**Background**

Survey firms map roads, power lines and farmland that lie many kilometres from the nearest good access. Multicopters land too often for this work, and catapult-launched aircraft need a crew. The firms want a fixed-wing, long-range survey UAV on wheels that one person can rig and fly from a farm track.

**Goals**

- Cover 100 km on one charge and stay up for 1.6 h, at a cruise power of 350 W.
- Carry a payload of up to 1.5 kg, looking straight down.
- Take off within 80 m at full load.
- Be rigged by one person in 20 minutes.
- Let that person make the propeller dead from outside while the controls stay live.
- Keep the controls and the autopilot working for 10 minutes if the main supply fails.

**Constraints**

- Volume: 100 aircraft a year.
- Take-off mass: 15 kg at most with full payload.
- Packing: no piece longer than 1.4 m in any direction.
- Supply: 44.4 V, from 22.2 V lithium packs that suit the operators' chargers.
- Standard camera: 0.62 kg, body 74 x 100 x 42 mm, lens 62 mm across and 40 mm long, two M3 threads 60 mm apart in its back.
- Flight loads: 4 g, and full control deflection up to 29 m/s.
- Landing at 1.5 m/s sink, taken as 320 N on one main wheel and 115 N on the third wheel.
- Ground: mown grass up to 40 mm high must not reach the propeller.
- Climate: dry weather, parked in full sun at 35 °C.
- Cost: airframe parts at most 3,500 euros an aircraft, without drive, batteries, avionics and payload. Tooling at most 20,000 euros in all.

The designer's answer:

**Energy, mass and wing**

I start with the battery. Two 22.2 V, 16 Ah packs in series hold 710 Wh. Used to 80 per cent at 350 W, they last 710 x 0.8 / 350 = 1.62 h, which is 117 km at 20 m/s. They weigh 3.7 kg. A second pair would buy range, but the full-load aircraft would then pass 15 kg.

I budget 12 kg with the standard camera. A 1.5 kg payload in its place makes 12.9 kg. The two wing panels are 1,204 mm long without their tips and taper from 352 to 216 mm chord, which gives 0.68 m². At 20 m/s and full load they need a lift coefficient of 126.5 / (0.5 x 1.225 x 400 x 0.68) = 0.76. That leaves a margin to the stall. A 3 m span over the same pod would need panels of about 1,415 mm, too long to pack.

**One boom, one propeller in front**

A pusher would keep the nose free, but its 457 mm propeller would have to turn between two booms more than 230 mm off the centreline. Those would hang on the removable wings. I choose a tractor propeller, a pod and one boom, so the aircraft parts into pod, two wings and tail.

The tail is a V at 25 degrees. A flat tailplane with a rudder would need two servos as well, but would lie only some 160 mm above the ground; the V's tips stand at about 350 mm. A fin below the boom holds both servos and the tail wheel. A nose wheel would need a long leg close behind the propeller, so the third wheel goes aft. It cannot steer. The pilot lines the aircraft up by hand. Whether the ruddervators then hold it on a farm track stays open; if not, the tail wheel needs a steered fork.

**Getting a straight joiner through a thin wing**

At 4 g and full load, each wing lifts 253 N and its own 1.6 kg relieves 63 N, so 190 N reaches the joint. Acting about 0.6 m out, that is 114 N m. A straight 30 mm tube would be stiff, but its sleeve is 32 mm across and the wing rises 10 mm over the sleeve's length. Together they use up the 42 mm or so between the skins and leave no wood round the bore. I take a 22 x 18 mm carbon joiner. Its section modulus is 577 mm³, so it sees 198 MPa, against some 500 MPa for rolled carbon tube. A 12 x 10 mm joiner behind it sets the pitch.

Outboard, a plywood web carries a 6 x 1 mm carbon strip on each edge. Just outside the third rib the moment is 64 N m over 36 mm of depth, or about 300 MPa in each strip, against 1,000 or so for pultruded carbon.

A thumb screw inside the pod draws each wing in. The wing's lead is plugged by hand, so it bears no load.

**Skins and small pieces within the cost**

Six large skins an aircraft means 600 a year. Glass or carbon laminate would be lighter and stiffer, but at two hours of lay-up each it adds 12 hours an aircraft, a large bite out of 3,500 euros. I vacuum form polycarbonate instead: 1.2 mm for the pod, 0.9 mm for the wings. It is soft, so spars and frames take the bending, while the skins give the shape and carry the wings' twist. Spruce stringers divide the wing skins into strips about 40 mm wide.

Some 35 different small mouldings would need 35 injection moulds. Even at 3,000 euros each that is five times the tooling budget, so they are sintered in PA12. Ribs, frames and trays are birch plywood cut by laser, with tabs and slots that locate each other. Ailerons and ruddervators are sawn from bevelled spruce strip.

**The pod's skeleton**

The packs lie side by side, 129 mm wide, between two 3 mm plywood side frames 136 mm apart. This sets the pod's width. The frames take wing, gear, motor and tail loads; the shells are bonded round them. Foam blocks let the packs move in 10 mm steps, and each step shifts the balance point by 3.7 x 10 / 12 = 3 mm. A heavy payload sits aft of the balance point, and two steps forward correct most of it.

**Wheels and tail under landing loads**

The main gear is one bow of 5 mm 7075 aluminium. With 320 N on a wheel, the moment at the nearer bolts is up to 320 x 224 = 72,000 N mm. Their holes leave a 55 x 5 mm section, which sees 313 MPa, a little over 60 per cent of yield. The leg gives roughly 25 mm at that load and stores about 4 J. A 1.5 m/s landing brings about 7 J to each wheel, so tyre and tail wheel must take the rest. At 320 N a tyre would have to squash 19 mm of its 20 for that, so the load may reach 420 N, where the bow alone takes 7 J at 414 MPa. The plywood behind it must be worked out for that load, and a drop test must settle the rest.

Each main wheel runs on two 695 bearings, about 160 N apiece against a static rating near 430 N. The wheel's centre lies 17.5 mm outside the bow. A bare M5 thread would see 5,600 / 6.4 = 880 MPa in bending, so a collar with a 14 mm foot is clamped against the bow.

The boom is 30 x 27 mm carbon, held over 115 mm in an aluminium socket. The tail wheel's 115 N acts 626 mm behind the socket: 72 N m, or 79 MPa in the plain tube and about 100 MPa where the bolt's holes weaken it. Such holes may halve the tube's 500 MPa, which still leaves 250. Opposed ruddervators twist the boom by 2 x 30 N x 0.24 m = 14 N m. A slit collar and one M4 bolt clamp it over a bonded plug. I estimate 20 N m of grip, still to be tested.

**Drive and controls**

The outrunner gives 1.6 N m at 30 A and 2.4 N m at 45 A, and turns an 18 x 10 propeller directly for about 80 N static. Allowing 55 N on average after drag and 13 N of rolling resistance, lift-off at 18 m/s takes 18² x 12.9 / (2 x 42) = 50 m.

At 29 m/s the dynamic pressure is 515 Pa. Spread over a whole aileron, it makes 515 x 0.827 x 0.05 x 0.025 = 0.53 N m. The 2.2 N m servo drives a 27 mm horn from an 18 mm arm, so 3.3 N m is there at the surface. A ruddervator needs 0.23 N m on the same basis. Its 1.1 N m servo gives 0.66 N m at the worst point of its link.

**Supply and leads**

The motor's current runs through an arming plug on the right of the nose, well behind the propeller. Pulling it stops the drive only. The controls branch off ahead of the motor's fuse, through a master switch. A 7.4 V, 1.5 Ah backup battery feeds both servo rails and the autopilot. Tail leads run inside the boom; the controls' supply, the speed controller's signal and the antenna lead pass the packs outside the side frames.

**Assembly and service**

The skeleton is tabbed together and bonded into the lower shell, then closed by the upper one. Each wing's sleeves are bonded to its frame while they sit on the pod's joiners, so both wings take the pod's pitch. The skins follow. Three top hatches reach packs, wing screws and avionics, and a belly hatch reaches the camera. Packs lift out by webbing handles.

**Check against the brief**

- 1.6 h and 100 km: 1.62 h and 117 km by calculation at a steady 350 W. The distance has margin; the time has next to none, since a climb to 120 m alone costs over a minute of it. Both are to be tested, above all at full payload. Too short a time would call for packs above 16 Ah.
- Payload: 1.5 kg, met if it fits the belly bay and its centre lies under the middle of the dampers. Eight of 200 g bear 1.6 kg.
- Take-off within 80 m: about 50 m estimated, to be tested.
- Rigging in 20 minutes: to be tested.
- Dead propeller with live controls: met.
- Backup for 10 minutes: 8.9 usable Wh at some 18 W is about 30 minutes; to be tested.
- Mass: 12.9 kg at full load as budgeted, to be weighed. Formed skins and solid spruce surfaces are the likely excess.
- Packing: met. The longest piece is a wing, about 1.26 m from corner to corner.
- 44.4 V supply and camera fit: met, with a 60 mm screw pitch and 8 mm under the lens. Shading in the picture's corners is to be tested.
- 4 g: joiners and spar strips hold by calculation. The sleeves' glue joints are to be tested. The upper skin is on the edge of rippling at full load, more so in hot sun; to be tested, with closer stringers as the remedy.
- Full deflection at 29 m/s: the servos have the torque for short pulls. Held for long, at a third of stall, the left ruddervator's gives 0.22 N m at its worst point, just short of the 0.23 needed. For a pull of a second or two the servo has 0.66 N m, but the lasting case stays open: the left link's ratio must rise from 0.60 to at least 0.63, or the servo be stronger. The boom's grip is to be tested.
- Landing: the bow holds 320 N and the boom 115 N by calculation. The plywood behind the bow must be worked out for 420 N. The fin with its glue joints, and the 1.5 m/s drop, are to be tested.
- 40 mm grass: the propeller clears the ground by 98 mm with the tail up, and by about 70 mm with the legs sprung. Met in rolling, up to about 9 degrees nose down. A hard landing allows 4 to 5, less what the tyres squash; beyond that it can put the blades into the grass. This needs longer legs or a smaller propeller.
- Sun at 35 °C: to be tested. Warmed by 40 K, a wing skin outgrows its carbon strips by some 3 mm, and room-cured epoxy softens near 60 °C: both must be worked out first.
- Cost: not costed. Formed skins, sintered small pieces and laser-cut plywood serve it, but the airframe's parts and the skins' moulds must both be priced before release.

design.py (build123d, millimetres) builds the pieces and their assembly, and ends with product, the parts list, where each made piece names the folder of its shop programs. Its other words: bodies: what moves as one, the first standing still; joins: how the copies of a body hold; joints: a tree, each at 0 in the pose drawn; loops: pins that close a linkage; rolls: how it runs on the floor; cables: drawn only; order: each copy with the way it comes from, and how far; show: about six seconds of the product at work; along: threaded on before the wire is fixed; yearly: how many are made in a year; spec: the ratings, loads, sizes and flows of such a product; drives: what moves each axis; tools: tool points with their payload; balances: it walks, flies, swims or balances. Part 1 of 4:

FILE: design.py
"""Fixed-wing survey aircraft: pod and boom, tractor propeller, V-tail, three wheels.

The aircraft is drawn level: X aft from the nose, Y to the right, Z up from the boom's axis. AIR stands it on its wheels.
"""
import functools
import math
from bisect import bisect
from itertools import accumulate

from build123d import *


SIDES = (1, -1)  # right, left
CUT = Mode.SUBTRACT
BOND, RIM_GAP = 0.15, 0.18  # glue lines: on a face, and between two formed rims
PLY, THICK_PLY = 3, 6  # birch plywood
SLOT_PLAY, PRINT_PLAY, LEAD_IN = 0.3, 0.3, 0.4  # tab in slot; pin in a sintered bore; chamfer where a piece is pushed into another
M2_CLEAR, M3_CLEAR, M4_CLEAR, M5_CLEAR = 2.4, 3.4, 4.5, 5.5
TAPPING_D, TAPPING_PILOT = 2.2, 1.7
M3_INSERT = (3, 4, 5)  # thread, outside, length

# Pod
# x, half width, top, bottom, fullness above, fullness below, height of the widest line
POD = [(40, 29, 55, 0, 2, 2, 28), (50, 43, 63, -21, 2.2, 2.2, 26), (85, 61, 78, -52, 2.5, 2.4, 20), (140, 75, 87, -73, 2.8, 2.6, 10),
       (206, 83, 91, -80, 3, 2.7, 0), (300, 89, 92, -86, 3.1, 2.8, 0), (415, 91, 91, -108, 3.2, 3, 0), (560, 88, 88, -128, 3.2, 3.2, 0),
       (700, 85, 86, -133, 3.2, 3.4, 0), (772, 83, 82, -126, 3.2, 3.3, 0), (830, 76, 77, -97, 3.1, 3, 0), (870, 71, 73, -79, 3.1, 2.8, 0),
       (970, 55, 57, -56, 2.8, 2.6, 0), (1050, 35, 37, -36, 2.4, 2.3, 0), (1106, 20, 20, -20, 2, 2, 0)]
NOSE_X, SEAM_X, POD_END = POD[0][0], 206, POD[-1][0]
POD_WALL = 1.2
DRAFT = 3
POD_STATIONS = tuple(range(SEAM_X, POD_END + 1, 25))
COWL_STATIONS = (NOSE_X, 43, 47, 53, 62, 74, 88, 104, 122, 142, 163, 185, SEAM_X)
COWL_SCREW_X, COWL_SCREW_Z, COWL_PAD, COWL_RING = 199, 35, 1.6, 14
COWL_VENT = (162, 4, 44)  # x, length, width
AIR_OUTLET_X, AIR_OUTLET_Y, AIR_OUTLET_D = (884, 922, 948), 17, 20  # with the vent they pass all the air that enters at the nose
# front x, rear x, half width at each, corner radius
HATCHES = {"Front": (222, 456, 72, 72, 18), "Centre": (486, 686, 67, 67, 18), "Rear": (724, 890, 58, 48, 24)}
BELLY, BELLY_Z, BELLY_R = (560, 842), -27, 4
HATCH_GAP, LEDGE, LEDGE_WALL, LEDGE_FOOT = 0.6, 7, 1.5, 52
HATCH_SCREW, HATCH_SEAT, HATCH_FOOT = 10, 2, 3.6  # from the edge; depth of the head's seat and of the boss
FRONT_LIP, FRONT_SCREW = 4, 7.5  # the front ledge is cut back to pass the packs
THUMB_NOTCH = (28, 2.5)  # in the centre hatch's rear edge
SEAM_STRIP, SEAM_STRIPS = (20, 1.2), {"front": (212.2, 704.4), "rear": (704.6, 1090)}  # width, thickness; x; both shells are bonded onto them
HATCH_RIB, HATCH_RIBS = 6, {"Front": (248, 339, 430), "Centre": (512, 586, 660), "Rear": (750, 807, 864), "Belly": (586, 636, 724, 790)}  # depth; x
ANTENNA_AT, ANTENNA_H, ANTENNA_ELBOW = (305, -10), 165, 31
SMA_D, SMA_HOLE = 6.35, 6.5  # SMA bulkhead jack, 1/4-36
ARMING_AT, ARMING_D = (234, -14), 16  # on the right side
SWITCH_AT, SWITCH_D, SWITCH_BUSH, SWITCH_CASE, SWITCH_NUT = (530, -78), 12, 12, (29, 19, 20), (14, 2.5)  # master switch, M12 x 1, under the right wing
SWITCH_LEVER, SWITCH_PIVOT, SWITCH_THROW, SWITCH_TAGS = (17.5, 6), 7.8, 26, [(x, y) for x in (-9.5, 0) for y in (-5.25, 5.25)]  # aft is on

# Skeleton
FRAME_Y, FRAME_TOP, FRAME_END, FRAME_KEEL = 68, 45, 770, -76
FIREWALL_T = 2 * PLY  # two plates, glued
FIREWALL_BACK = SEAM_X + FIREWALL_T
BAY_X, ARCH_X, REAR_X, SOCKET_FRAME_X = 466, 703, 903, (963, 1046)
FIREWALL_TAB, BULKHEAD_TAB, BULKHEAD_EAR = (-25, 25), (-5, 15), 8
TAIL_LAP, TAIL_BEND, TAIL_BEND_R = 62, 10, 60  # the tail frames lap the side frames, and run on to the boom socket
TAIL_FRAME = ((FRAME_END, 34), (975, 34), (1060, 19))  # x, half height
DECK_Z, DECK_WINDOW = TAIL_FRAME[0][1] + BOND, ((730, 49), (891, 34))  # x, half width
BATTERY_TRAY, BATTERY_Z, BATTERY_TABS = (256, 498), -47, ((286, 310), (376, 400), (452, 476))
BATTERY, BATTERY_X, STRAP_X, STRAP_W = (193, 64, 77), 381, (328, 428), 20  # the packs' place balances it at a fifth of the mean chord
PACK_Y, HANDLE = 32.6, (20, 0.5, 22)  # width and thickness of a pack's handle; room for the fingers
STOP_H, STOP_TAB_Y, STOP_TAB = 10, 35, 20
TRIM_BLOCK, TRIM_STEP, TRIM_AHEAD, TRIM_BEHIND = 12, 10, 2, 1  # foam, free and squeezed; changing a block over moves the packs by a step
CHANNEL_Y, CHANNEL_Z, CHANNEL_PITCH, CHANNEL_END, CHANNEL_SLOT = 79, -5, 7, 554, (22, 8)  # leads pass the packs between side frame and shell
TRAY_X, TRAY_Z, TRAY_TABS, TRAY_NOTCH = 510, -21, ((515, 545), (604, 634), (725, 755)), (584, 600)
GEAR_PLATE_Z, GEAR_PLATE, GEAR_DOUBLER, GEAR_TABS = -59, (329, 434), (329, 405), ((335, 367), (410, 434))

# Drive
MOTOR_X, MOTOR_Z, MOTOR_D, MOTOR_L = 118, 29, 58, 54
MOTOR_PCD, SHAFT_D = 30, 8  # four M4 on a 30 circle, M8 propeller shaft
MOTOR_PLATE, STANDOFF_AT, STANDOFF_D, STANDOFF_TAP, STANDOFF_CHAMFER = 3, 30, 10, 13, 0.4
FIREWALL_WASHER = (22, 3)  # on both faces, so that the screws do not crush the plywood
STANDOFF_L = SEAM_X - MOTOR_X - MOTOR_PLATE - FIREWALL_WASHER[1]
PROP_SEAT, PROP_HUB, PROP_HUB_D, PROP_WASHER = 80, 14, 30, 3
# radius, chord, thickness, blade angle
BLADE = [(8, 22, 10, 12), (35, 25, 9, 28), (65, 35, 6.5, 30), (97, 40, 5, 23), (150, 31, 3.6, 15), (200, 19, 2.4, 12), (221, 13, 1.6, 10), (228.5, 5, 1, 10)]
BLADE_STATIONS = (*range(8, 219, 15), 225, BLADE[-1][0])
ESC, ESC_Z, ESC_HOLES, ESC_EAR = (72, 44, 20), -36, 82, 2

# Electronics
PACK_VOLTS, CRUISE_WATTS, RATED_AMPS, PEAK_AMPS, MOTOR_KV = 22.2, 350, 30, 45, 180
BOARD, BOARD_R, BOARD_Z, BOARD_HOLES, BOARD_HOLE, BOARD_SPACER = (104, 52, 1.6), 3, -38, (94, 42), 3.2, 10
BOARD_PLUGS, XT60_PITCH = {"Pack A": -30, "Pack B": -10, "Arming": 10, "Controller": 30}, 7.2  # XT60, along the top edge
FUSE_AT, FEED_AT, GUARD_H, GUARD_WALL = (0, -14), (33, -17), 12, 1.5
FUSE_NOTCH = (19, 36, 3)  # depth, width, radius: room in the battery tray to seat and pull a MAXI blade fuse, 29.2 x 8.9 x 34.3
REGULATOR, REGULATOR_X, REGULATOR_HOLES = (100, 112, 1.6), 566, (92, 104)
REGULATOR_ROWS, REGULATOR_OUT = {"Autopilot": -18, "Right servos": 3, "Left servos": 24, "Camera": 45}, 25  # y of each converter; x of its socket
REGULATOR_PORTS = {"Switch": (8, -50), "Feed": (0, -37), "Backup": (18.5, -37), "Backup volts": (33, -36)}
AUTOPILOT, AUTOPILOT_X, AUTOPILOT_SOCKETS, PAD = (85, 45, 16), 583, (13, 30), 3
RADIO, RADIO_AT = (57, 28, 13), (578, -43)
RECEIVER, RECEIVER_AT = (47, 26, 14), (578, 43)
BACKUP, BACKUP_X, BACKUP_STRAP_W = (34, 72, 16), 768, 12
GNSS_D, GNSS_H, GNSS_X = 54, 15, 826
LEAD_SOCKETS_AT, PLUG_D, SOCKET_FLANGE = ((624, 56), (624, -56), (872, 20)), 12, (16, 2)  # right wing, left wing, tail
CAMERA, CAMERA_X, LENS, CAMERA_SCREW_Y = (74, 100, 42), 680, (62, 40), 30
CAMERA_PLATE, DAMPER_GRIDS = (116, 98), ((92, 80), (92, 40))  # eight dampers of 200 g bear the greatest payload
DAMPER_D, DAMPER_H, DAMPER_NECK = 16, 9, 8  # hollow silicone, 2.5 N/mm each: the camera swings at 28 Hz, a third of the propeller's cruising speed
CATCH_X, CATCH_L, CATCH_HOLE, CATCH_WASHER = 49, 15, 10, (16, 4.3, 1.2)  # two posts stop the camera 3 below its place
CAMERA_Z = TRAY_Z - 2 * PLY - DAMPER_H
WINDOW_D, WINDOW_T, WINDOW_Z = 60, 2, -128

# Landing gear
PITCH = 5.7
AXLE_X, WHEEL_Y, AXLE_Z, AXLE_D = 365, 258, -256, 5
TYRE_D, TYRE_W, HUB_D, HUB_W, SPOKES = 84, 26, 44, 22, 5
BEARING, SPACER_D, SPACER_BORE, SPACER_L = (5, 13, 4), 7.5, 5.1, 9  # 695
AXLE_COLLAR_D, AXLE_COLLAR_CONE = 14, 4  # a wide foot on the bow keeps the bending out of the bolt's thread
BOW_T, BOW_R, BOW_Z = 5, 25, -108
BOW_BENDS, BOW_WIDTHS, BOW_TOP = (19, 46, 25), (66, 40, 32), 48
BOW_FOOT_Y, BOW_FOOT = WHEEL_Y - 1.5 * SPACER_L - BEARING[2], 30  # outer face; last bend to the axle
GEAR_BOLTS, SADDLE, POST_D = (34, 68), (70, 92), 16
TAIL_WHEEL_X, TAIL_WHEEL_D, TAIL_WHEEL_W, TAIL_WHEEL_PLAY = 1746, 38, 8, 0.7
TAIL_AXLE, TAIL_AXLE_HEAD, TAIL_FORK_W, CLIP = (3, 17), (5, 1), 16, (2.3, 6, 0.6)  # clip: groove, outside, thickness of DIN 6799

# Wing: x from the trailing edge, s along it from the root
WING_AT, DIHEDRAL, SWEEP, INCIDENCE = (772, 85, -1), 1.95, 1.2, 1
ROOT_CHORD, TIP_CHORD, WING_L, TIP_L = 352, 216, 1204, 12
SKIN = 0.9
TOP_SLOPE, FLAT_SLOPE = 11, 2
UPPER = ((0, 0), (0.004, 0.012), (0.0125, 0.0225), (0.03, 0.036), (0.07, 0.056), (0.15, 0.079), (0.3, 0.095), (0.42, 0.093), (0.56, 0.081),
         (0.7, 0.3 * math.tan(math.radians(TOP_SLOPE))))
LOWER = ((0, 0), (0.004, 0.009), (0.0125, 0.015), (0.03, 0.021), (0.07, 0.026), (0.14, 0.028), (0.25, 0.75 * math.tan(math.radians(FLAT_SLOPE))))
RIBS = ((0, THICK_PLY), (150, PLY), (296, THICK_PLY), (382, PLY), (585, PLY), (790, PLY), (995, PLY))  # s, thickness
SPAR_AT, SPAR_TOP, SPAR_NOTCH, TIP_SPIGOT = 0.65, 0.0953, 8, 6  # parts of the chord; depths
CAP_L, CAP_T = 1200, 1  # a carbon strip on each edge of the spar carries the bending
STRINGER_LINES = {"nose": (308, 189), "front": (268, 165), "first": (188, 118), "second": (148, 99), "third": (108, 81), "aft": (66, 54)}
STRINGER_SIZES = {"Long": (1194, 3, 6), "Front": (892, 3, 6), "Inner": (607, 3, 6), "Outer": (460, 3, 6), "Aft": (383, 6, 3)}
REAR_LINES, BEAM = ("first", "second", "third"), (3, 8)  # below, these end on a beam at each end of the servo frame
NOSE_STRIP, NOSE_WALL, NOSE_SPLIT, EDGE_STRIP = 0.035, 1, 599, (26, 10)  # both skins are bonded onto strips along nose and trailing edge
SLEEVE_WEBS = {"Inner": (1, -1), "Outer": (2, -1), "Rear": (2, 1)}  # beyond which rib; ahead of the main sleeve or behind it
AILERON_S, AILERON_CHORD, HINGE_GAP, HINGE_SPAR = 385, 50, 3, 12
AILERON_RANGE, AILERON_HINGES = (-20, 15), (425, 700, 930, 1165)
HINGE_D, HINGE_L = 3, 13  # pinned hinge points
CUT_OUT, CUT_OUT_R = AILERON_CHORD + HINGE_GAP / 2, 3
# x, z, joiner outside and bore, half length of the guide tube, last rib; 22 passes a wing this thin at its dihedral
JOINERS = {"Main": (522, 20.7, 22, 18, 88, 2), "Rear": (645, 13.8, 12, 10, 85.5, 1)}
SLEEVE_WALL, SLEEVE_PLAY, SLEEVE_FLOAT = 1, 0.1, 0.8  # the rear sleeve finds its pitch in long holes before it is bonded
STUD_AT, STUD_D, STUD_L, STUD_FLANGE, STUD_TAP, STUD_CHAMFER = (572, 16), 12, 24, (18, 2), 15, 0.8
LEAD_AT, LEAD_HOLE = (612, 15), 14  # passes the plug on the wing's loose lead

# Servos and links
SERVO_L, SERVO_H, SERVO_SHAFT = 30, 35, 7.5  # across the shaft, along it, shaft from the near end
WING_SERVO_T, TAIL_SERVO_T, EAR_T = 12, 10, 2
SERVO_EARS = ((SERVO_L - SERVO_SHAFT + 3, -12), (SERVO_L / 2 - SERVO_SHAFT, -SERVO_H - 3))
ARM_R, ARM_TOP, ARM_T = 18, 4, 2.5
BALL_D, BALL_L, LINK_L, BALL_WASHER = 6.5, 8, 30, (7, 2.2, 0.5)
HORN_S, HORN_R, HORN_EYE, HORN_THROAT, HORN_FOOT = 672, 27, 9, 5.6, 1.6
HORN_PIN, HORN_PILOT = (2, 16), 1.6
PATCH, PATCH_X, PATCH_HOLES = (18, 17, 1.5), 12, 11
WING_SERVO_X, WING_SERVO_Z = -118, 8.5
COVER, COVER_X, COVER_SCREWS, COVER_R = (72, 116), -127, (60, 104), 5
AIR_POD = (-136, -56, -33, 48, 22, 55)  # front, rear, outer and inner side, depth at the front and the rear; on the left wing only
AIR_POD_SEAM = (0.6, 0.4)  # down the middle of its rear face
PITOT, PITOT_AT, PITOT_DROOP, PITOT_SEAT, AIRSPEED = (6, 260), (-20, -12), 6, 14, (22, 16, 8)
PITOT_BLOCK = (13, 20)  # length and width: it ties the probe's seat to the pod's floor, side and cover
STATIC_HOLES, PITOT_NIPPLE = 36, (2, 1.7, 5)

# Boom and tail
BOOM_D, BOOM_BORE, BOOM = 30, 27, (1005, 1630)
SOCKET, SOCKET_D, SOCKET_LIP, SOCKET_CHAMFER, COLLAR_D, COLLAR_L = (960, 1120), 34, 26, 0.5, 36, 68
BOOM_PLAY, BOOM_BOLT_X, BOOM_BOLT_HOLE, BOOM_BOLT_SEAT = 0.1, 1113, 4.1, 17
SOCKET_SLIT, SOCKET_RELIEF = (2, 40), 5  # the bolt draws both slits shut; length of the lip that the boom stops on
BOOM_PLUG, BOOM_PLUG_LEADS = (26.8, 16), (8, 15)  # bonded in, it bears bolt and clamp; diameter and pitch of its lead holes
FITTING, FITTING_D, FITTING_CONE = (1570, 1794), 33, 1752
VEE, VEE_Z, VEE_SWEEP, VEE_HINGE_X, VEE_L = 25, -3, 6.2, 1751, 480
VEE_CHORDS, VEE_WALL, VEE_WEDGE = (193, 119), 0.9, 4.5
VEE_TIP, VEE_SPIGOT = 6, 5
VEE_WEBS = (1753, 1778)  # at the tip; the three channels are open at both ends, to blow the powder out
VEE_FOIL = ((0, 0), (0.005, 0.01), (0.02, 0.019), (0.06, 0.03), (0.15, 0.04), (0.3, 0.044), (0.43, 0.0425), (0.55, 0.45 * math.tan(math.radians(VEE_WEDGE))))
RUDDER_S, RUDDER_CHORD, RUDDER_RANGE, RUDDER_HINGES, RUDDER_HORN_S = 21, 44, (-25, 25), (42, 245, 445), 68
RUDDER_BALL = (20, -15)  # it lies aft of the hinge, not plumb under it, to give the upright link a lever
ROD_X, ROD_D, ROD_BORE, ROD_S = {1: (1680, 1722), -1: (1691, 1733)}, 8, 6, (-10, 190)
FIN = ((-5, 1586, 1750, 9), (-152, 1718, 1795, 6.6))  # z, leading edge, trailing edge, half thickness inside the wall
FIN_FOIL = ((0, 0), (0.005, 0.2), (0.02, 0.4), (0.06, 0.66), (0.15, 0.9), (0.3, 1), (0.5, 0.98), (0.68, 0.84), (0.85, 0.45))
FIN_WALL, FIN_NOTCH, FIN_FOOT = 1, ((1740, -14), (1760, -23)), 3
FIN_SPARS, FIN_LINTEL = (14, 20), -18.5  # solid along both edges; top of the servos' opening
FIN_PEGS = ((1652, 13), (1706, 11))  # x, diameter; the first is hollow for the leads
FIN_SERVO_AT, FIN_SERVO_TILT, FIN_STAGGER = (1733, -76.5), 24, (-22, 15.5)  # tilted so that both links lie near the plane of their arms
FIN_SCREWS = ((-52, -2), (-8, 22))
FIN_BED, FIN_GROOVE = (1678, -101), (32, 5)  # front and foot of the servos' bed; length and width of the way for each lead


def sin(angle):
    return math.sin(math.radians(angle))


def cos(angle):
    return math.cos(math.radians(angle))


def tan(angle):
    return math.tan(math.radians(angle))


AIR = Pos(0, 0, TYRE_D / 2 + AXLE_X * sin(PITCH) - AXLE_Z * cos(PITCH)) * Rot(0, PITCH, 0)
TAIL_WHEEL_Z = (TAIL_WHEEL_D / 2 - AIR.position.Z + TAIL_WHEEL_X * sin(PITCH)) / cos(PITCH)
HINGE_Z = AILERON_CHORD * (tan(TOP_SLOPE) - tan(FLAT_SLOPE)) / 2
ALONG_X = Location(Plane.YZ)  # turns z onto X, x onto Y
FLIP = Rot(180, 0, 0)


def along_y(side=1):
    """Turns z outward on that side."""
    return Rot(-90 * side, 0, 0)


def point(place, *at):
    return (place * Pos(*at)).position


def grid(length, width):
    return [(a * length / 2, b * width / 2) for a in SIDES for b in SIDES]


def boss(d, z0, z1, mode=Mode.ADD):
    """A round feature along z of the places in use."""
    with Locations((0, 0, (z0 + z1) / 2)):
        Cylinder(d / 2, abs(z1 - z0), mode=mode)


def mouth(d, z, way=1):
    """The lead-in of a bore that opens at z, upward or downward."""
    with Locations((0, 0, z)):
        Cone(*(d / 2 + end * way * LEAD_IN + LEAD_IN for end in (-1, 1)), 2 * LEAD_IN, mode=CUT)


def peg(d, z0, z1):
    """A spigot with a lead-in at its upper end."""
    boss(d, z0, z1 - LEAD_IN)
    with Locations((0, 0, z1 - LEAD_IN / 2)):
        Cone(d / 2, d / 2 - LEAD_IN, LEAD_IN)


def block(x, y, z, mode=Mode.ADD):
    """A box between two values on each axis."""
    with Locations((sum(x) / 2, sum(y) / 2, sum(z) / 2)):
        Box(*(abs(b - a) for a, b in (x, y, z)), mode=mode)


def patch(x, y, radius=0, mode=Mode.ADD):
    """A rectangle of a sketch between two values on each axis."""
    with Locations((sum(x) / 2, sum(y) / 2)):
        size = abs(x[1] - x[0]), abs(y[1] - y[0])
        RectangleRounded(*size, radius, mode=mode) if radius else Rectangle(*size, mode=mode)


def slot(x, y):
    """The opening for a tab."""
    patch(*((min(v) - SLOT_PLAY / 2, max(v) + SLOT_PLAY / 2) for v in (x, y)), mode=CUT)


# ---------------------------------------------------------------- the pod's surface

def through(rows, x):
    """The row at x, on curves that pass through the rows and never overshoot them."""
    k = min(max(bisect([r[0] for r in rows], x) - 1, 0), len(rows) - 2)
    rates = [[(v - u) / (b[0] - a[0]) for u, v in zip(a, b)] for a, b in zip(rows, rows[1:])]
    slopes = [rates[0], *([2 * p * q / (p + q) if p * q > 0 else 0 for p, q in zip(a, b)] for a, b in zip(rates, rates[1:])), rates[-1]]
    h = rows[k + 1][0] - rows[k][0]
    t = (x - rows[k][0]) / h
    return [(1 + 2 * t) * (1 - t) ** 2 * a + t * (1 - t) ** 2 * h * p + t * t * (3 - 2 * t) * b + t * t * (t - 1) * h * q
            for a, b, p, q in zip(rows[k], rows[k + 1], slopes[k], slopes[k + 1])]


@functools.cache
def pod_arch(x, up, inset=0):
    """The upper (1) or lower (-1) half of the section at x, inset under the skin; drawn flat, right to left."""
    row, ahead, behind = (through(POD, x + step) for step in (0, -1, 1))
    half, top, bottom = (row[i] - way * inset * math.hypot(1, (behind[i] - ahead[i]) / 2) for i, way in ((1, 1), (2, 1), (3, -1)))
    mid = row[6] if x < SEAM_X else 0
    high, power = (top - mid, row[4]) if up > 0 else (bottom - mid, row[5])
    lean = tan(DRAFT) * abs(high)
    turns = [k * 0.9 for k in range(201)]
    rise = [sin(t) ** (2 / power) if 0 < k < 200 else 0 for k, t in enumerate(turns)]
    fine = [((half - lean * r) * math.copysign(abs(cos(t)) ** (2 / power), cos(t)), mid + high * r) for t, r in zip(turns, rise)]
    run = [0, *accumulate(math.dist(a, b) for a, b in zip(fine, fine[1:]))]
    spots = [(bisect(run, s := run[-1] * k / 12) - 1, s) for k in range(1, 12)]
    points = [fine[0], *([u + (v - u) * (s - run[i]) / (run[i + 1] - run[i]) for u, v in zip(fine[i], fine[i + 1])] for i, s in spots), fine[-1]]
    ways = [Vector(-lean, way * high).normalized() * (run[-1] / 12) for way in SIDES]
    return Edge.make_spline([Vector(*p) for p in points], ways, parameters=list(range(13)), scale=False)


def pod_outline(x, inset=0):
    return Wire([pod_arch(x, up, inset) for up in SIDES])


@functools.cache
def pod_body(stations, inset=0):
    return Solid.make_loft([Plane.YZ.offset(x) * pod_outline(x, inset) for x in stations])


@functools.cache
def pod_skin(up, outer=0, inner=POD_WALL):
    """A half shell between two depths under the skin."""
    sections = []
    for x in POD_STATIONS:
        a, b = pod_arch(x, up, outer), pod_arch(x, up, inner)
        rims = Edge.make_line(a.end_point(), b.end_point()), Edge.make_line(b.start_point(), a.start_point())
        sections.append(Plane.YZ.offset(x) * Wire([a, rims[0], b, rims[1]]))
    return Solid.make_loft(sections)


def on_crown(x, up):
    """The place on the pod's top or bottom line, with z out of the skin."""
    ahead, z, behind = (through(POD, x + step)[2 if up > 0 else 3] for step in (-1, 0, 1))
    return Location(Plane((x, 0, z), x_dir=(0, 1, 0), z_dir=(up * (ahead - behind), 0, 2 * up)))


@functools.cache
def on_flank(x, z, side):
    """The place on the pod's side, with z out of the skin and x aft."""
    def half_width(x, z):
        up = 1 if z > through(POD, x)[6] else -1
        arch, low, high = pod_arch(x, up), 0, 0.5
        for _ in range(20):
            t = (low + high) / 2
            low, high = (t, high) if up * (arch @ t).Y < up * z else (low, t)
        return (arch @ low).X

    out = Vector(half_width(x - 1, z) - half_width(x + 1, z), 2 * side, half_width(x, z - 1) - half_width(x, z + 1)).normalized()
    return Location(Plane((x, side * half_width(x, z), z), x_dir=Vector(0, 0, -side).cross(out), z_dir=out))


@functools.cache
def hatch_room(name, grow=0):
    """The prism that a hatch's outline cuts from the pod."""
    with BuildPart() as room:
        if name == "Belly":
            with BuildSketch(Plane.XZ):
                patch((BELLY[0] - grow, BELLY[1] + grow), (-200, BELLY_Z + grow), max(BELLY_R + grow, 2))
            extrude(amount=110, both=True)
        else:
            front, rear, wide, narrow, radius = HATCHES[name]
            with BuildSketch(Plane.XY.offset(15)) as outline:
                Polygon((front - grow, -wide - grow), (rear + grow, -narrow - grow), (rear + grow, narrow + grow), (front - grow, wide + grow), align=None)
                fillet(outline.vertices(), radius + grow)
            extrude(amount=100)
    return room.part


def rim_line():
    """Leaves room for the glue where an upper and a lower half meet."""
    Box(3 * WING_L, 3 * WING_L, RIM_GAP, mode=CUT)


def hatch_screws(name):
    (front, rear), up = (BELLY, -1) if name == "Belly" else (HATCHES[name][:2], 1)
    inset = FRONT_SCREW if name == "Front" else HATCH_SCREW
    return [on_crown(front + inset, up), on_crown(rear - inset, up)]


COWL_SCREWS = [on_flank(COWL_SCREW_X, up * COWL_SCREW_Z, side) for side in SIDES for up in SIDES]
ANTENNA, ARMING, SWITCH = on_flank(*ANTENNA_AT, -1), on_flank(*ARMING_AT, 1), on_flank(*SWITCH_AT, 1)
GEAR_BOLTS_AT = [(AXLE_X + x, y) for x, y in grid(*GEAR_BOLTS)]
AIR_OUTLETS_AT = [(x, side * AIR_OUTLET_Y) for x in AIR_OUTLET_X for side in SIDES]
DAMPERS_AT = [(CAMERA_X + x, y) for pitches in DAMPER_GRIDS for x, y in grid(*pitches)]
CATCHES_AT = [(CAMERA_X + end * CATCH_X, 0) for end in SIDES]
REGULATOR_SCREWS_AT = [(REGULATOR_X + x, y) for x, y in grid(*REGULATOR_HOLES)]
STANDOFFS_AT = grid(2 * STANDOFF_AT, 2 * STANDOFF_AT)
MOTOR_SCREWS_AT = [(MOTOR_PCD / 2 * cos(a), MOTOR_PCD / 2 * sin(a)) for a in (0, 90, 180, 270)]
PACK_FRONT, PACK_REAR = BATTERY_X - BATTERY[0] / 2, BATTERY_X + BATTERY[0] / 2
TRIM_BLOCKS_X = [*(PACK_FRONT - (k + 0.5) * TRIM_STEP for k in range(TRIM_AHEAD)), *(PACK_REAR + (k + 0.5) * TRIM_STEP for k in range(TRIM_BEHIND))]
STOPS_X = (PACK_FRONT - TRIM_AHEAD * TRIM_STEP - PLY, PACK_REAR + TRIM_BEHIND * TRIM_STEP)
PACKS_HALF = PACK_Y + BATTERY[1] / 2
# x, z and diameter of what passes from the pod into each wing
CROSSINGS = [*((x, z, d + 2 * SLEEVE_WALL) for x, z, d, *_ in JOINERS.values()), (*STUD_AT, STUD_D), (*LEAD_AT, LEAD_HOLE)]
SHELL_PLAY = 0.5  # drilled holes in the shells over what passes them
FLANK_HOLES = ((ANTENNA, SMA_HOLE), (ARMING, ARMING_D + SHELL_PLAY), (SWITCH, SWITCH_D + 0.2))


# ---------------------------------------------------------------- pod shells and covers

def make_upper_shell():
    with BuildPart() as shell:
        add(pod_skin(1))
        rim_line()
        add([hatch_room(name) for name in HATCHES], mode=CUT)
        with BuildSketch(Plane.XZ):
            for x, z, d in CROSSINGS:
                with Locations((x, z)):
                    Circle((d + SHELL_PLAY) / 2)
        extrude(amount=110, both=True, mode=CUT)
    return shell.part


def make_lower_shell():
    with BuildPart() as shell:
        add(pod_skin(-1))
        rim_line()
        add(hatch_room("Belly"), mode=CUT)
        with BuildSketch():
            with Locations(*GEAR_BOLTS_AT):
                Circle((POST_D + 2 * SHELL_PLAY) / 2)
            with Locations(*AIR_OUTLETS_AT):
                Circle(AIR_OUTLET_D / 2)
        extrude(amount=-140, mode=CUT)
        for place, d in FLANK_HOLES:
            with Locations(place):
                boss(d, -6, 4, CUT)
    return shell.part


SEAM_INSET = POD_WALL + BOND + SEAM_STRIP[1]


def seam_strip(name, side):
    """It lies behind the joint of the shells, half on each."""
    with BuildPart() as strip:
        add(pod_body(POD_STATIONS, POD_WALL + BOND))
        block(SEAM_STRIPS[name], (0, side * 100), (-SEAM_STRIP[0] / 2, SEAM_STRIP[0] / 2), Mode.INTERSECT)
        add(pod_body(POD_STATIONS, SEAM_INSET), mode=CUT)
        if name == "front":
            for x, z, d in CROSSINGS:
                with Locations(Pos(x, 0, z) * along_y(side)):
                    boss(d + 2 * SHELL_PLAY, 0, 100, CUT)
            with Locations(ARMING if side > 0 else ANTENNA):
                boss(ARMING_D + 2 * SHELL_PLAY if side > 0 else 11, -6, 2, CUT)
    return strip.part


def make_right_front_seam_strip():
    return seam_strip("front", 1)


def make_left_front_seam_strip():
    return seam_strip("front", -1)


def make_right_rear_seam_strip():
    return seam_strip("rear", 1)


def make_left_rear_seam_strip():
    return seam_strip("rear", -1)


def hatch(name):
    """A flush panel with a sunk screw at each end; ribs keep the airflow from lifting its sides."""
    with BuildPart() as ribs:
        for x in HATCH_RIBS[name]:
            with BuildSketch(Plane.YZ.offset(x)):
                add(Face(pod_outline(x, POD_WALL / 2)))
                add(Face(pod_outline(x, POD_WALL + HATCH_RIB)), mode=CUT)
        extrude(amount=POD_WALL / 2, both=True)
        add(hatch_room(name, -LEDGE - 1), mode=Mode.INTERSECT)
    with BuildPart() as panel:
        add(pod_skin(-1 if name == "Belly" else 1))
        add(hatch_room(name, -HATCH_GAP), mode=Mode.INTERSECT)
        add(ribs.part)
        with Locations(*hatch_screws(name)):
            boss(10, -HATCH_FOOT, -0.6)
            boss(6.6, -HATCH_SEAT, 2, CUT)
            boss(M3_CLEAR, -HATCH_FOOT, 0, CUT)
    return panel.part


def ledge(name):
    """The frame that is bonded under an opening, with an insert for each screw."""
    with BuildPart() as frame:
        add(pod_skin(-1 if name == "Belly" else 1, POD_WALL + BOND, POD_WALL + BOND + LEDGE_WALL))
        add(hatch_room(name, LEDGE), mode=Mode.INTERSECT)
        add(hatch_room(name, -FRONT_LIP if name == "Front" else -LEDGE), mode=CUT)
        if name in HATCHES:
            split(bisect_by=Plane.XY.offset(LEDGE_FOOT))
        with Locations(*hatch_screws(name)):
            boss(16, -HATCH_FOOT - 1.5, -POD_WALL - 0.9)
            boss(9, -HATCH_FOOT - 7, -HATCH_FOOT)
            boss(12.6, -HATCH_FOOT, 0, CUT)
            boss(M3_INSERT[1], -HATCH_FOOT - 7, 0, CUT)
            mouth(M3_INSERT[1], -HATCH_FOOT)
    return frame.part


def make_front_hatch():
    return hatch("Front")


def make_centre_hatch():
    with BuildPart() as panel:
        add(hatch("Centre"))
        with BuildSketch(Plane.XY.offset(LEDGE_FOOT)):
            with Locations((HATCHES["Centre"][1] - HATCH_GAP, 0)):
                SlotOverall(THUMB_NOTCH[0], 2 * THUMB_NOTCH[1], rotation=90)
        extrude(amount=50, mode=CUT)
    return panel.part


def make_rear_hatch():
    return hatch("Rear")


def make_belly_hatch():
    with BuildPart() as tub:
        add(hatch("Belly"))
        with Locations((CAMERA_X, 0, WINDOW_Z)):  # seat of the camera's window
            boss(WINDOW_D + 4, -5.5, WINDOW_T)
            boss(WINDOW_D + 2 * BOND, 0, WINDOW_T, CUT)
            boss(WINDOW_D - 6, -10, 0, CUT)
    return tub.part


def make_front_ledge():
    return ledge("Front")


def make_centre_ledge():
    return ledge("Centre")


def make_rear_ledge():
    return ledge("Rear")


def make_belly_ledge():
    return ledge("Belly")


def make_camera_window():
    with BuildPart() as window:
        boss(WINDOW_D, 0, WINDOW_T)
    return window.part


def make_cowl():
    with BuildPart() as cowl:
        add(pod_body(COWL_STATIONS))
        add(pod_body((NOSE_X - 0.5, *COWL_STATIONS[1:-1], SEAM_X + 1), POD_WALL), mode=CUT)
        split(bisect_by=Plane.YZ.offset(SEAM_X - HATCH_GAP / 2), keep=Keep.BOTTOM)
        with BuildSketch(Plane.XY.offset(60)):
            with Locations((COWL_VENT[0], 0)):
                SlotOverall(COWL_VENT[2], COWL_VENT[1], rotation=90)
        extrude(amount=40, mode=CUT)
        with Locations(*COWL_SCREWS):
            boss(7, -COWL_PAD, 0.2)
            boss(M3_CLEAR, -3, 1, CUT)
    return cowl.part


def make_cowl_ring():
    with BuildPart() as ring:
        stations = (SEAM_X - COWL_RING, SEAM_X)
        add(pod_body(stations, COWL_PAD + 0.5))
        add(pod_body((stations[0] - 1, SEAM_X + 1), COWL_PAD + 2.5), mode=CUT)
        with Locations(*COWL_SCREWS):
            boss(9, -COWL_PAD - 7, -COWL_PAD)
            boss(M3_INSERT[1], -COWL_PAD - 7, 0, CUT)
            mouth(M3_INSERT[1], -COWL_PAD)
    return ring.part


# ---------------------------------------------------------------- skeleton

def pod_former(x, gap=BOND):
    """A bulkhead's outline, notched for the seam strips."""
    with BuildSketch() as notches:
        Rectangle(200, SEAM_STRIP[0] + 2 * BOND)
        add(Face(pod_outline(x, SEAM_INSET + gap / 3)), mode=CUT)
    with BuildSketch() as former:
        add(Face(pod_outline(x, POD_WALL + gap)))
        add(notches.sketch, mode=CUT)
    return former.sketch


TAIL_FRAME_Y = FRAME_Y + PLY + BOND
TAIL_KNEE = (FRAME_END + TAIL_BEND_R * sin(TAIL_BEND), TAIL_FRAME_Y - TAIL_BEND_R * (1 - cos(TAIL_BEND)))  # on the inner face, where the bend ends
TAIL_BULKHEADS = ((REAR_X, PLY), *((x, THICK_PLY) for x in SOCKET_FRAME_X))


def tail_frame_y(x):
    """The right tail frame's inner face, behind its bend."""
    return TAIL_KNEE[1] - (x - TAIL_KNEE[0]) * tan(TAIL_BEND)


def tail_frame_notches(x, thick):
    """Room in a bulkhead for both tail frames, but for an ear through each."""
    (_, high), (taper, _), (end, low) = TAIL_FRAME
    half = high + (low - high) * max(x - 1 - taper, 0) / (end - taper)
    for side in SIDES:
        for up in SIDES:
            patch((side * (tail_frame_y(x + thick) - 0.05), side * 100), (up * BULKHEAD_EAR, up * (half + BOND)), mode=CUT)


def make_firewall():
    with BuildPart() as wall:
        with BuildSketch():
            add(Face(pod_outline(SEAM_X, POD_WALL + BOND)))
            patch((-21, 21), (MOTOR_Z - 14, MOTOR_Z + 20), 8, CUT)  # leads and cooling air
            for side in SIDES:
                slot((side * FRAME_Y, side * (FRAME_Y + PLY)), FIREWALL_TAB)
                patch((side * 42, side * 60), (MOTOR_Z - 10, MOTOR_Z + 18), 6, CUT)
            with Locations(*[(y, MOTOR_Z + z) for y, z in STANDOFFS_AT]):
                Circle(M4_CLEAR / 2, mode=CUT)
            with Locations(*[(y, BOARD_Z + z) for y, z in grid(*BOARD_HOLES)], *[(side * ESC_HOLES / 2, ESC_Z) for side in SIDES]):
                Circle(M3_CLEAR / 2, mode=CUT)
        extrude(amount=PLY)
    return wall.part


def make_side_frame():
    with BuildPart() as frame:
        with BuildSketch():
            Polygon((FIREWALL_BACK, -44), (285, -57), (325, -63), (395, FRAME_KEEL), (480, FRAME_KEEL), (515, -34), (FRAME_END, -34),
                    (FRAME_END, FRAME_TOP), (FIREWALL_BACK, FRAME_TOP), align=None)
            patch((SEAM_X, FIREWALL_BACK), FIREWALL_TAB)
            for x in ((221, 280), (292, 366), (378, 452)):
                patch(x, (-34, 32), 12, CUT)
            patch((476, 499), (-12, 32), 8, CUT)
            for x in GEAR_TABS:
                slot(x, (GEAR_PLATE_Z, GEAR_PLATE_Z + THICK_PLY))
            slot(TRAY_TABS[2], (DECK_Z, DECK_Z + PLY))
            for x in BATTERY_TABS:
                slot(x, (BATTERY_Z - PLY, BATTERY_Z))
            for x in TRAY_TABS:
                slot(x, (TRAY_Z - PLY, TRAY_Z))
            slot((ARCH_X, ARCH_X + PLY), BULKHEAD_TAB)
            with Locations((CHANNEL_END, CHANNEL_Z)):
                SlotOverall(*CHANNEL_SLOT, rotation=90, mode=CUT)
            for x, z, d in CROSSINGS:
                with Locations((x, z)):
                    Circle((M5_CLEAR if (x, z) == STUD_AT else d + SLOT_PLAY) / 2, mode=CUT)
        extrude(amount=PLY)
    return frame.part


def make_bay_bulkhead():
    """A ring round both side frames and the packs."""
    with BuildPart() as bulkhead:
        with BuildSketch():
            add(pod_former(BAY_X))
            slot((-FRAME_Y - PLY, FRAME_Y + PLY), (FRAME_KEEL, FRAME_TOP))
            patch((-56, 56), (0, 70), 22, CUT)
            patch((-50, 50), (-99, 0), 25, CUT)
            with Locations(*[(side * CHANNEL_Y, CHANNEL_Z) for side in SIDES]):
                SlotOverall(*CHANNEL_SLOT, rotation=90, mode=CUT)
        extrude(amount=PLY)
    return bulkhead.part


def make_arch_bulkhead():
    with BuildPart() as bulkhead:
        with BuildSketch():
            add(pod_former(ARCH_X + PLY))
            patch((-100, 100), (-150, TRAY_Z), mode=CUT)
            for side in SIDES:  # room for the side frames, but for a tab through each
                for z in ((TRAY_Z, BULKHEAD_TAB[0]), (BULKHEAD_TAB[1], FRAME_TOP + SLOT_PLAY)):
                    patch((side * FRAME_Y, side * 100), z, mode=CUT)
            patch((-55, 55), (-60, 66), 24, CUT)
        extrude(amount=PLY)
    return bulkhead.part


def tail_frame_outline():
    """The flat behind the bend, from x = 0 aft."""
    def along(x):
        return (x - TAIL_KNEE[0]) / cos(TAIL_BEND)

    edge = [(max(along(x), 0), half) for x, half in TAIL_FRAME]
    with BuildSketch() as flat:
        Polygon(*[(x, -half) for x, half in edge], *edge[::-1], align=None)
        for x, thick in TAIL_BULKHEADS:
            slot((along(x - PLY * sin(TAIL_BEND)), along(x + thick)), (-BULKHEAD_EAR, BULKHEAD_EAR))
    return flat.sketch


def make_tail_frame():
    half, pivot = TAIL_FRAME[0][1], Pos(0, 0, TAIL_BEND_R + PLY)
    with BuildPart() as frame:
        block((-TAIL_LAP, 0), (-half, half), (0, PLY))
        revolve(frame.faces().sort_by(Axis.X)[-1], Axis(pivot.position, (0, -1, 0)), TAIL_BEND)
        slant = pivot * Rot(0, -TAIL_BEND, 0) * pivot.inverse()
        extrude(slant * tail_frame_outline(), amount=PLY, dir=Plane(slant).z_dir)
    return frame.part


def make_tail_deck():
    """It ties the tail frames' upper edges together across their bend."""
    edge = [(ARCH_X + PLY, FRAME_Y), (FRAME_END + SLOT_PLAY, FRAME_Y), (FRAME_END + SLOT_PLAY, TAIL_FRAME_Y + PLY), (REAR_X, tail_frame_y(REAR_X) + PLY)]
    edge.insert(3, (TAIL_KNEE[0], TAIL_KNEE[1] + PLY))
    with BuildSketch() as window:
        Polygon(*[(x, -y) for x, y in DECK_WINDOW], *DECK_WINDOW[::-1], align=None)
        fillet(window.vertices(), 12)
    with BuildPart() as deck:
        with BuildSketch():
            Polygon(*[(x, -y) for x, y in edge], *edge[::-1], align=None)
            patch(TRAY_TABS[2], (-FRAME_Y - PLY, FRAME_Y + PLY))
            patch((REAR_X, REAR_X + PLY), (-25, 25))
            add(window.sketch, mode=CUT)
        extrude(amount=PLY)
    return deck.part


def make_rear_bulkhead():
    with BuildPart() as bulkhead:
        with BuildSketch():
            add(pod_former(REAR_X + PLY))
            tail_frame_notches(REAR_X, PLY)
            patch((-36, 36), (-12, 26), 14, CUT)
            patch((-30, 30), (-54, -33), 9, CUT)
            for z in (TRAY_Z - PLY, DECK_Z):
                slot((-25, 25), (z, z + PLY))
        extrude(amount=PLY)
    return bulkhead.part


def socket_bulkhead(x):
    with BuildPart() as bulkhead:
        with BuildSketch():
            add(pod_former(x + THICK_PLY, 0))  # the cone opens the glue line toward the front
            tail_frame_notches(x, THICK_PLY)
            Circle((SOCKET_D + SLOT_PLAY) / 2, mode=CUT)
        extrude(amount=THICK_PLY)
    return bulkhead.part


def make_socket_bulkhead():
    return socket_bulkhead(SOCKET_FRAME_X[0])


def make_neck_bulkhead():
    return socket_bulkhead(SOCKET_FRAME_X[1])


def make_battery_tray():
    """Whole over the gear plate, so that it shields the packs from nuts and bolts."""
    with BuildPart() as tray:
        with BuildSketch():
            patch(BATTERY_TRAY, (-FRAME_Y, FRAME_Y))
            with Locations((BATTERY_TRAY[0], FUSE_AT[0])):
                RectangleRounded(2 * FUSE_NOTCH[0], *FUSE_NOTCH[1:], mode=CUT)
            for x in BATTERY_TABS:
                patch(x, (-FRAME_Y - PLY, FRAME_Y + PLY))
            for side in SIDES:
                for x in STOPS_X:
                    slot((x, x + PLY), (side * STOP_TAB_Y - STOP_TAB / 2, side * STOP_TAB_Y + STOP_TAB / 2))
                for x in STRAP_X:
                    slot((x - STRAP_W / 2, x + STRAP_W / 2), (side * (PACKS_HALF + SLOT_PLAY / 2), side * FRAME_Y))
                for x in ((288, 314), (444, 474)):
                    patch(x, (side * 12, side * 52), 10, CUT)
        extrude(amount=PLY)
    return tray.part


def make_trim_block():
    with BuildPart() as trim:
        block((-50, 50), (0, STOP_H), (0, TRIM_BLOCK))
    return trim.part


def make_battery_stop():
    with BuildPart() as stop:
        with BuildSketch():
            Polygon((-52, 0), (52, 0), (47, STOP_H), (-47, STOP_H), align=None)
            for side in SIDES:
                patch((side * STOP_TAB_Y - STOP_TAB / 2, side * STOP_TAB_Y + STOP_TAB / 2), (-PLY, 0))
        extrude(amount=PLY)
    return stop.part


def make_avionics_tray():
    step = FRAME_END + SLOT_PLAY
    edge = [(TRAY_X, FRAME_Y), (step, FRAME_Y), (step, TAIL_FRAME_Y - BOND), *((x, tail_frame_y(x) - BOND) for x in (TAIL_KNEE[0], REAR_X))]
    with BuildPart() as tray:
        with BuildSketch():
            Polygon(*[(x, -y) for x, y in edge], *edge[::-1], align=None)
            for x in TRAY_TABS:
                patch(x, (-FRAME_Y - PLY, FRAME_Y + PLY))
            patch((REAR_X, REAR_X + PLY), (-25, 25))
            patch((645, 715), (-28, 28), 12, CUT)
            for side in SIDES:
                patch(TRAY_NOTCH, (side * (FRAME_Y - 9), side * (FRAME_Y + 9)), 3, CUT)  # leads
            with Locations(*[(BACKUP_X, side * (BACKUP[1] + PLY) / 2) for side in SIDES]):
                SlotOverall(BACKUP_STRAP_W + 2 * PLY, PLY, mode=CUT)
            for places, d in ((DAMPERS_AT, DAMPER_NECK), (CATCHES_AT + REGULATOR_SCREWS_AT, M3_CLEAR), (LEAD_SOCKETS_AT, PLUG_D + SLOT_PLAY)):
                with Locations(*places):
                    Circle(d / 2, mode=CUT)
        extrude(amount=PLY)
    return tray.part


def make_camera_plate():
    with BuildPart() as plate:
        with BuildSketch():
            RectangleRounded(*CAMERA_PLATE, 12)
            RectangleRounded(56, 36, 10, mode=CUT)
            for pitches in DAMPER_GRIDS:
                with GridLocations(*pitches, 2, 2):
                    Circle(DAMPER_NECK / 2, mode=CUT)
            with GridLocations(2 * CATCH_X, 0, 2, 1):
                Circle(CATCH_HOLE / 2, mode=CUT)
            with GridLocations(0, 2 * CAMERA_SCREW_Y, 1, 2):
                Circle(M3_CLEAR / 2, mode=CUT)
        extrude(amount=PLY)
    return plate.part


def make_autopilot_pad():
    with BuildPart() as pad:
        with BuildSketch():
            RectangleRounded(AUTOPILOT[0] - 5, AUTOPILOT[1] - 5, 5)
        extrude(amount=PAD)
    return pad.part


def bare_board(size, holes):
    with BuildPart() as board:
        with BuildSketch():
            RectangleRounded(*size[:2], BOARD_R)
            with GridLocations(*holes, 2, 2):
                Circle(BOARD_HOLE / 2, mode=CUT)
        extrude(amount=size[2])
    return board.part


def make_power_board():
    return bare_board(BOARD, BOARD_HOLES)


def make_regulator_board():
    return bare_board(REGULATOR, REGULATOR_HOLES)


def make_board_guard():
    """It keeps packs and fingers off the live board; the fuse and the feed's plug stand through it."""
    with BuildPart() as guard:
        with BuildSketch(Plane.XY.offset(GUARD_H)):
            RectangleRounded(*BOARD[:2], BOARD_R)
            for place, size in ((FUSE_AT, (38, 10)), (FEED_AT, (15, 11))):
                with Locations(place):
                    RectangleRounded(*size, 1, mode=CUT)
        extrude(amount=GUARD_WALL)
        with GridLocations(*BOARD_HOLES, 2, 2):
            boss(8.6, 0, GUARD_H)
            boss(6.2, 2, GUARD_H + GUARD_WALL, CUT)
            boss(M3_CLEAR, 0, 2, CUT)
    return guard.part


def make_firewall_washer():
    return tube(FIREWALL_WASHER[0], M4_CLEAR, 0, FIREWALL_WASHER[1])


def make_motor_plate():
    with BuildPart() as plate:
        with BuildSketch() as outline:
            Circle(25)
            for turn in (45, -45):
                SlotCenterToCenter(2 * STANDOFF_AT / cos(45), 14, rotation=turn)
            fillet([v for v in outline.vertices() if abs(math.hypot(v.X, v.Y) - 25) < 0.01 and abs(v.Y) > 1], 6)
            Circle(7, mode=CUT)
            with Locations(*STANDOFFS_AT, *MOTOR_SCREWS_AT):
                Circle(M4_CLEAR / 2, mode=CUT)
        extrude(amount=MOTOR_PLATE)
    return plate.part


def make_motor_standoff():
    with BuildPart() as standoff:
        boss(STANDOFF_D, 0, STANDOFF_L)
        chamfer(standoff.edges().filter_by(GeomType.CIRCLE), STANDOFF_CHAMFER)
        for end in (Pos(0, 0, STANDOFF_L), Rot(180, 0, 0)):
            with Locations(end):
                boss(4, -STANDOFF_TAP, 0, CUT)  # M4
                boss(3.3, -STANDOFF_TAP - 3, 0, CUT)
    return standoff.part

def make_boom_socket():
    length, seat = SOCKET[1] - SOCKET[0], BOOM[0] - SOCKET[0]
    with BuildPart() as socket:
        boss(SOCKET_D, 0, length)
        boss(COLLAR_D, length - COLLAR_L, length)
        boss(SOCKET_LIP, 0, length, CUT)
        for z in ((0, seat - SOCKET_RELIEF), (seat, length)):
            boss(BOOM_D + BOOM_PLAY, *z, CUT)
        rims = socket.edges().filter_by(GeomType.CIRCLE).group_by(Axis.Z)
        chamfer(rims[0] + rims[-1], SOCKET_CHAMFER)
        with Locations(*[Pos(0, 0, BOOM_BOLT_X - SOCKET[0]) * along_y(side) for side in SIDES]):
            boss(BOOM_BOLT_HOLE, 0, COLLAR_D, CUT)
            boss(10, BOOM_BOLT_SEAT, COLLAR_D, CUT)  # spot faces for head and nut
        with BuildSketch(Plane.YZ):
            with Locations((0, length)):
                SlotOverall(2 * SOCKET_SLIT[1], SOCKET_SLIT[0], rotation=90)
        extrude(amount=COLLAR_D, both=True, mode=CUT)
    return socket.part


def make_boom_plug():
    d, length = BOOM_PLUG
    with BuildPart() as plug:
        boss(d, 0, length)
        chamfer(plug.edges().sort_by(Axis.Z)[-1], SOCKET_CHAMFER)
        with GridLocations(BOOM_PLUG_LEADS[1], 0, 2, 1):
            boss(BOOM_PLUG_LEADS[0], 0, length, CUT)
        with Locations(Pos(0, 0, length / 2) * along_y()):
            boss(BOOM_BOLT_HOLE, -d, d, CUT)
    return plug.part


# ---------------------------------------------------------------- landing gear

def bow_flats():
    """Lengths of the bow's flats, from the middle out: they end at the wheel's collar and the axle."""
    angles = [0, *accumulate(BOW_BENDS)]
    radius = BOW_R + BOW_T
    wide, deep = BOW_FOOT_Y - BOW_TOP - radius, BOW_Z - AXLE_Z - BOW_FOOT - radius
    a, b = angles[1:3]
    return BOW_TOP, (wide * sin(b) - deep * cos(b)) / sin(b - a), (deep * cos(a) - wide * sin(a)) / sin(b - a), BOW_FOOT


def bow_outline(k):
    """Flat k of one leg, from y = 0 outward."""
    length, near, far = bow_flats()[k], BOW_WIDTHS[max(k - 1, 0)], BOW_WIDTHS[min(k, 2)]
    with BuildSketch() as flat:
        Polygon((-near / 2, 0), (near / 2, 0), (far / 2, length), (-far / 2, length), align=None)
        if k == 0:
            with Locations(*[(x, y) for x, y in grid(*GEAR_BOLTS) if y > 0]):
                Circle(M5_CLEAR / 2, mode=CUT)
        if k == 3:
            with Locations((0, length)):
                Circle(far / 2)
                Circle((AXLE_D + 0.3) / 2, mode=CUT)
    return flat.sketch


def make_gear_bow():
    with BuildPart() as bow:
        place = Location()
        for k, length in enumerate(bow_flats()):
            extrude(place * bow_outline(k), amount=BOW_T, dir=-Plane(place).z_dir)
            if k < len(BOW_BENDS):
                pivot = place * Pos(0, length, -BOW_T - BOW_R)
                edge = pivot * Pos(0, 0, BOW_R + BOW_T / 2) * Face.make_rect(BOW_WIDTHS[k], BOW_T, Plane.XZ)
                revolve(edge, Axis(pivot.position, (-1, 0, 0)), BOW_BENDS[k])
                place = pivot * Rot(-BOW_BENDS[k], 0, 0) * Pos(0, 0, BOW_T + BOW_R)
        mirror(about=Plane.XZ)
    return bow.part


def make_gear_saddle():
    with BuildPart() as saddle:
        with BuildSketch(Plane.XY.offset(BOW_Z)):
            with Locations((AXLE_X, 0)):
                RectangleRounded(*SADDLE, 8)
        extrude(amount=40)
        add(pod_body(POD_STATIONS, -BOND), mode=CUT)
        with Locations((AXLE_X, 0, BOW_Z)):
            block((-10, 10), (-38, 38), (0, 40), CUT)
        with Locations(*GEAR_BOLTS_AT):
            peg(POST_D, BOW_Z, GEAR_PLATE_Z - THICK_PLY)  # posts carry the landing load past the shell
            boss(7, BOW_Z, GEAR_PLATE_Z, CUT)
    return saddle.part


def gear_plate(x, tabs):
    with BuildPart() as plate:
        with BuildSketch():
            patch(x, (-FRAME_Y, FRAME_Y))
            for tab in tabs:
                patch(tab, (-FRAME_Y - PLY, FRAME_Y + PLY))
            with Locations(*GEAR_BOLTS_AT):
                Circle(3.25, mode=CUT)  # M5 tee nuts
        extrude(amount=THICK_PLY)
    return plate.part


def make_gear_plate():
    return gear_plate(GEAR_PLATE, GEAR_TABS)


def make_gear_doubler():
    return gear_plate(GEAR_DOUBLER, ())


def make_wheel_spacer():
    with BuildPart() as spacer:
        boss(SPACER_D, 0, SPACER_L)
        boss(SPACER_BORE, 0, SPACER_L, CUT)
    return spacer.part


def make_axle_collar():
    with BuildPart() as collar:
        Cone(SPACER_D / 2, AXLE_COLLAR_D / 2, AXLE_COLLAR_CONE, align=(Align.CENTER, Align.CENTER, Align.MIN))
        boss(AXLE_COLLAR_D, AXLE_COLLAR_CONE, SPACER_L)
        boss(SPACER_BORE, 0, SPACER_L, CUT)
    return collar.part


# ---------------------------------------------------------------- aerofoils

def flank(points, chord, wall, up, cut=0):
    """One side of an aerofoil, wall outside its points, from the nose to cut ahead of the trailing edge at the origin."""
    base = [Vector((x - 1) * chord, up * z * chord) for x, z in points]
    nose, tail = Vector(tan(DRAFT), up).normalized(), (-base[-1]).normalized()
    ways = [Vector(0, up), *(((b - a).normalized() + (c - b).normalized()).normalized() for a, b, c in zip(base, base[1:], base[2:])), tail]
    moved = [p + Vector(-w.Y, w.X) * (up * wall) for p, w in zip(base, ways)]
    run = [0, *accumulate(math.dist(a, b) for a, b in zip(points, points[1:]))]
    end = Vector(-cut, up * (cut * abs(tail.Y) + wall) / tail.X)
    return [Edge.make_spline(moved, [nose * chord, tail * chord], parameters=run, scale=False), Edge.make_line(moved[-1], end)]


def foil(upper, lower, chord, wall, cut):
    top, bottom = flank(upper, chord, wall, 1, cut), flank(lower, chord, wall, -1, cut)
    return Wire([*top, Edge.make_line(top[1].end_point(), bottom[1].end_point()), *bottom[::-1]])


def thinned(points, by):
    return [(x, z * by) for x, z in points]


def station(s):
    """The plane of a rib: x aft, y up."""
    return Plane.XZ.offset(-s)


def mirrored(piece):
    with BuildPart() as other:
        add(piece.mirror(Plane.XZ))
    return other.part


# ---------------------------------------------------------------- wings

def wing(side):
    x, y, z = WING_AT
    return Pos(x, side * y, z) * Rot(side * DIHEDRAL, 0, 0) * Rot(0, 0, -side * SWEEP) * Rot(0, INCIDENCE, 0)


UNDERSIDE = Pos(0, 0, -SKIN) * Rot(0, -FLAT_SLOPE, 0)  # the flat of the lower skin
AILERON_HORN = Pos(-AILERON_CHORD, 0, HINGE_Z)
SERVO_S = HORN_S - BALL_L / 2 - ARM_TOP


def chord(s):
    return ROOT_CHORD + (TIP_CHORD - ROOT_CHORD) * s / WING_L


def spar_edge(s, up, inset=0):
    """The height of the upper (1) or lower (-1) cap's outer face, or inset from it."""
    return (SPAR_TOP * chord(s) - 0.2 if up > 0 else 0.25 - SPAR_AT * tan(FLAT_SLOPE) * chord(s)) - up * inset


@functools.cache
def skin_z(x, s, up):
    """The height of the upper (1) or lower (-1) skin's inner face."""
    at = x * ROOT_CHORD / chord(s)
    edge = next(e for e in flank(UPPER if up > 0 else LOWER, ROOT_CHORD, 0, up) if at <= e.end_point().X)
    low, high = 0, 1
    for _ in range(20):
        t = (low + high) / 2
        low, high = (t, high) if (edge @ t).X < at else (low, t)
    return (edge @ low).Y * chord(s) / ROOT_CHORD


def stringer_x(line, s):
    root, tip = STRINGER_LINES[line]
    return -root + (root - tip) * s / WING_L


BEAM_S = [HORN_S + end * (COVER[1] / 2 + 5) for end in (-1, 1)]  # the servo frame's ends
# kind, line, upper or lower skin, the station of one end, and the way that it runs from there
STRINGERS = [("Long", "nose", -1, 1, 1), *(("Long", line, 1, 1, 1) for line in ("nose", *REAR_LINES)),
             *(("Front", "front", up, sum(RIBS[2]) + 2 * BOND, 1) for up in SIDES), *(("Aft", "aft", up, 1, 1) for up in SIDES),
             *((kind, line, -1, s + way * 1.5 * BOND, way) for kind, s, way in zip(("Inner", "Outer"), BEAM_S, (-1, 1)) for line in REAR_LINES)]


def stringer_span(kind, line, up, s, way):
    return sorted((s, s + way * STRINGER_SIZES[kind][0] * WING_L / math.hypot(WING_L, stringer_x(line, WING_L) - stringer_x(line, 0))))


def stringer_place(row, side=1):
    """Its middle, in the wing: x along it, z square to its skin."""
    (kind, line, up, *_), span = row, stringer_span(*row)
    a, b = (Vector(x := stringer_x(line, s), side * s, skin_z(x, s, up)) for s in span)
    middle, s = (a + b) / 2, sum(span) / 2
    normal = Vector(2, 0, skin_z(middle.X + 1, s, up) - skin_z(middle.X - 1, s, up)).cross((b - a) * side)
    return Location(Plane(middle, x_dir=b - a, z_dir=normal)) * Pos(0, 0, -up * (BOND + STRINGER_SIZES[kind][2] / 2))


def crosses(row, number):
    start, end = stringer_span(*row)
    return start < sum(RIBS[number - 1]) and RIBS[number - 1][0] < end


def crossing(x, z, s):
    """Where a line across the aircraft meets the right wing's station s: its place in the rib, and its y."""
    a, b = (point(wing(1).inverse(), x, y, z) for y in (0, 1))
    y = (s - a.Y) / (b.Y - a.Y)
    at = a + (b - a) * y
    return (at.X, at.Z), y


def sleeve_span(name):
    x, z, *_, last = JOINERS[name]
    return math.ceil(crossing(x, z, 0)[1] + 0.5), math.ceil(crossing(x, z, sum(RIBS[last]))[1]) + 2


@functools.cache
def wing_skin(up):
    sections = []
    for s in (0, WING_L):
        inner, outer = (flank(UPPER if up > 0 else LOWER, chord(s), wall, up) for wall in (0, SKIN))
        rims = Edge.make_line(inner[1].end_point(), outer[1].end_point()), Edge.make_line(outer[0].start_point(), inner[0].start_point())
        sections.append(station(s) * Wire([*inner, rims[0], *outer[::-1], rims[1]]))
    with BuildPart() as skin:
        add(Solid.make_loft(sections, ruled=True))
        rim_line()
        with BuildSketch():
            patch((-CUT_OUT, 10), (AILERON_S, WING_L + 10), CUT_OUT_R)
            if up < 0:
                with Locations((COVER_X, HORN_S)):
                    RectangleRounded(*COVER, COVER_R)  # servo bay
        extrude(amount=40, both=True, mode=CUT)
    return skin.part


def make_right_upper_skin():
    return wing_skin(1)


def make_right_lower_skin():
    return wing_skin(-1)


def make_left_upper_skin():
    return mirrored(wing_skin(1))


def make_left_lower_skin():
    return mirrored(wing_skin(-1))
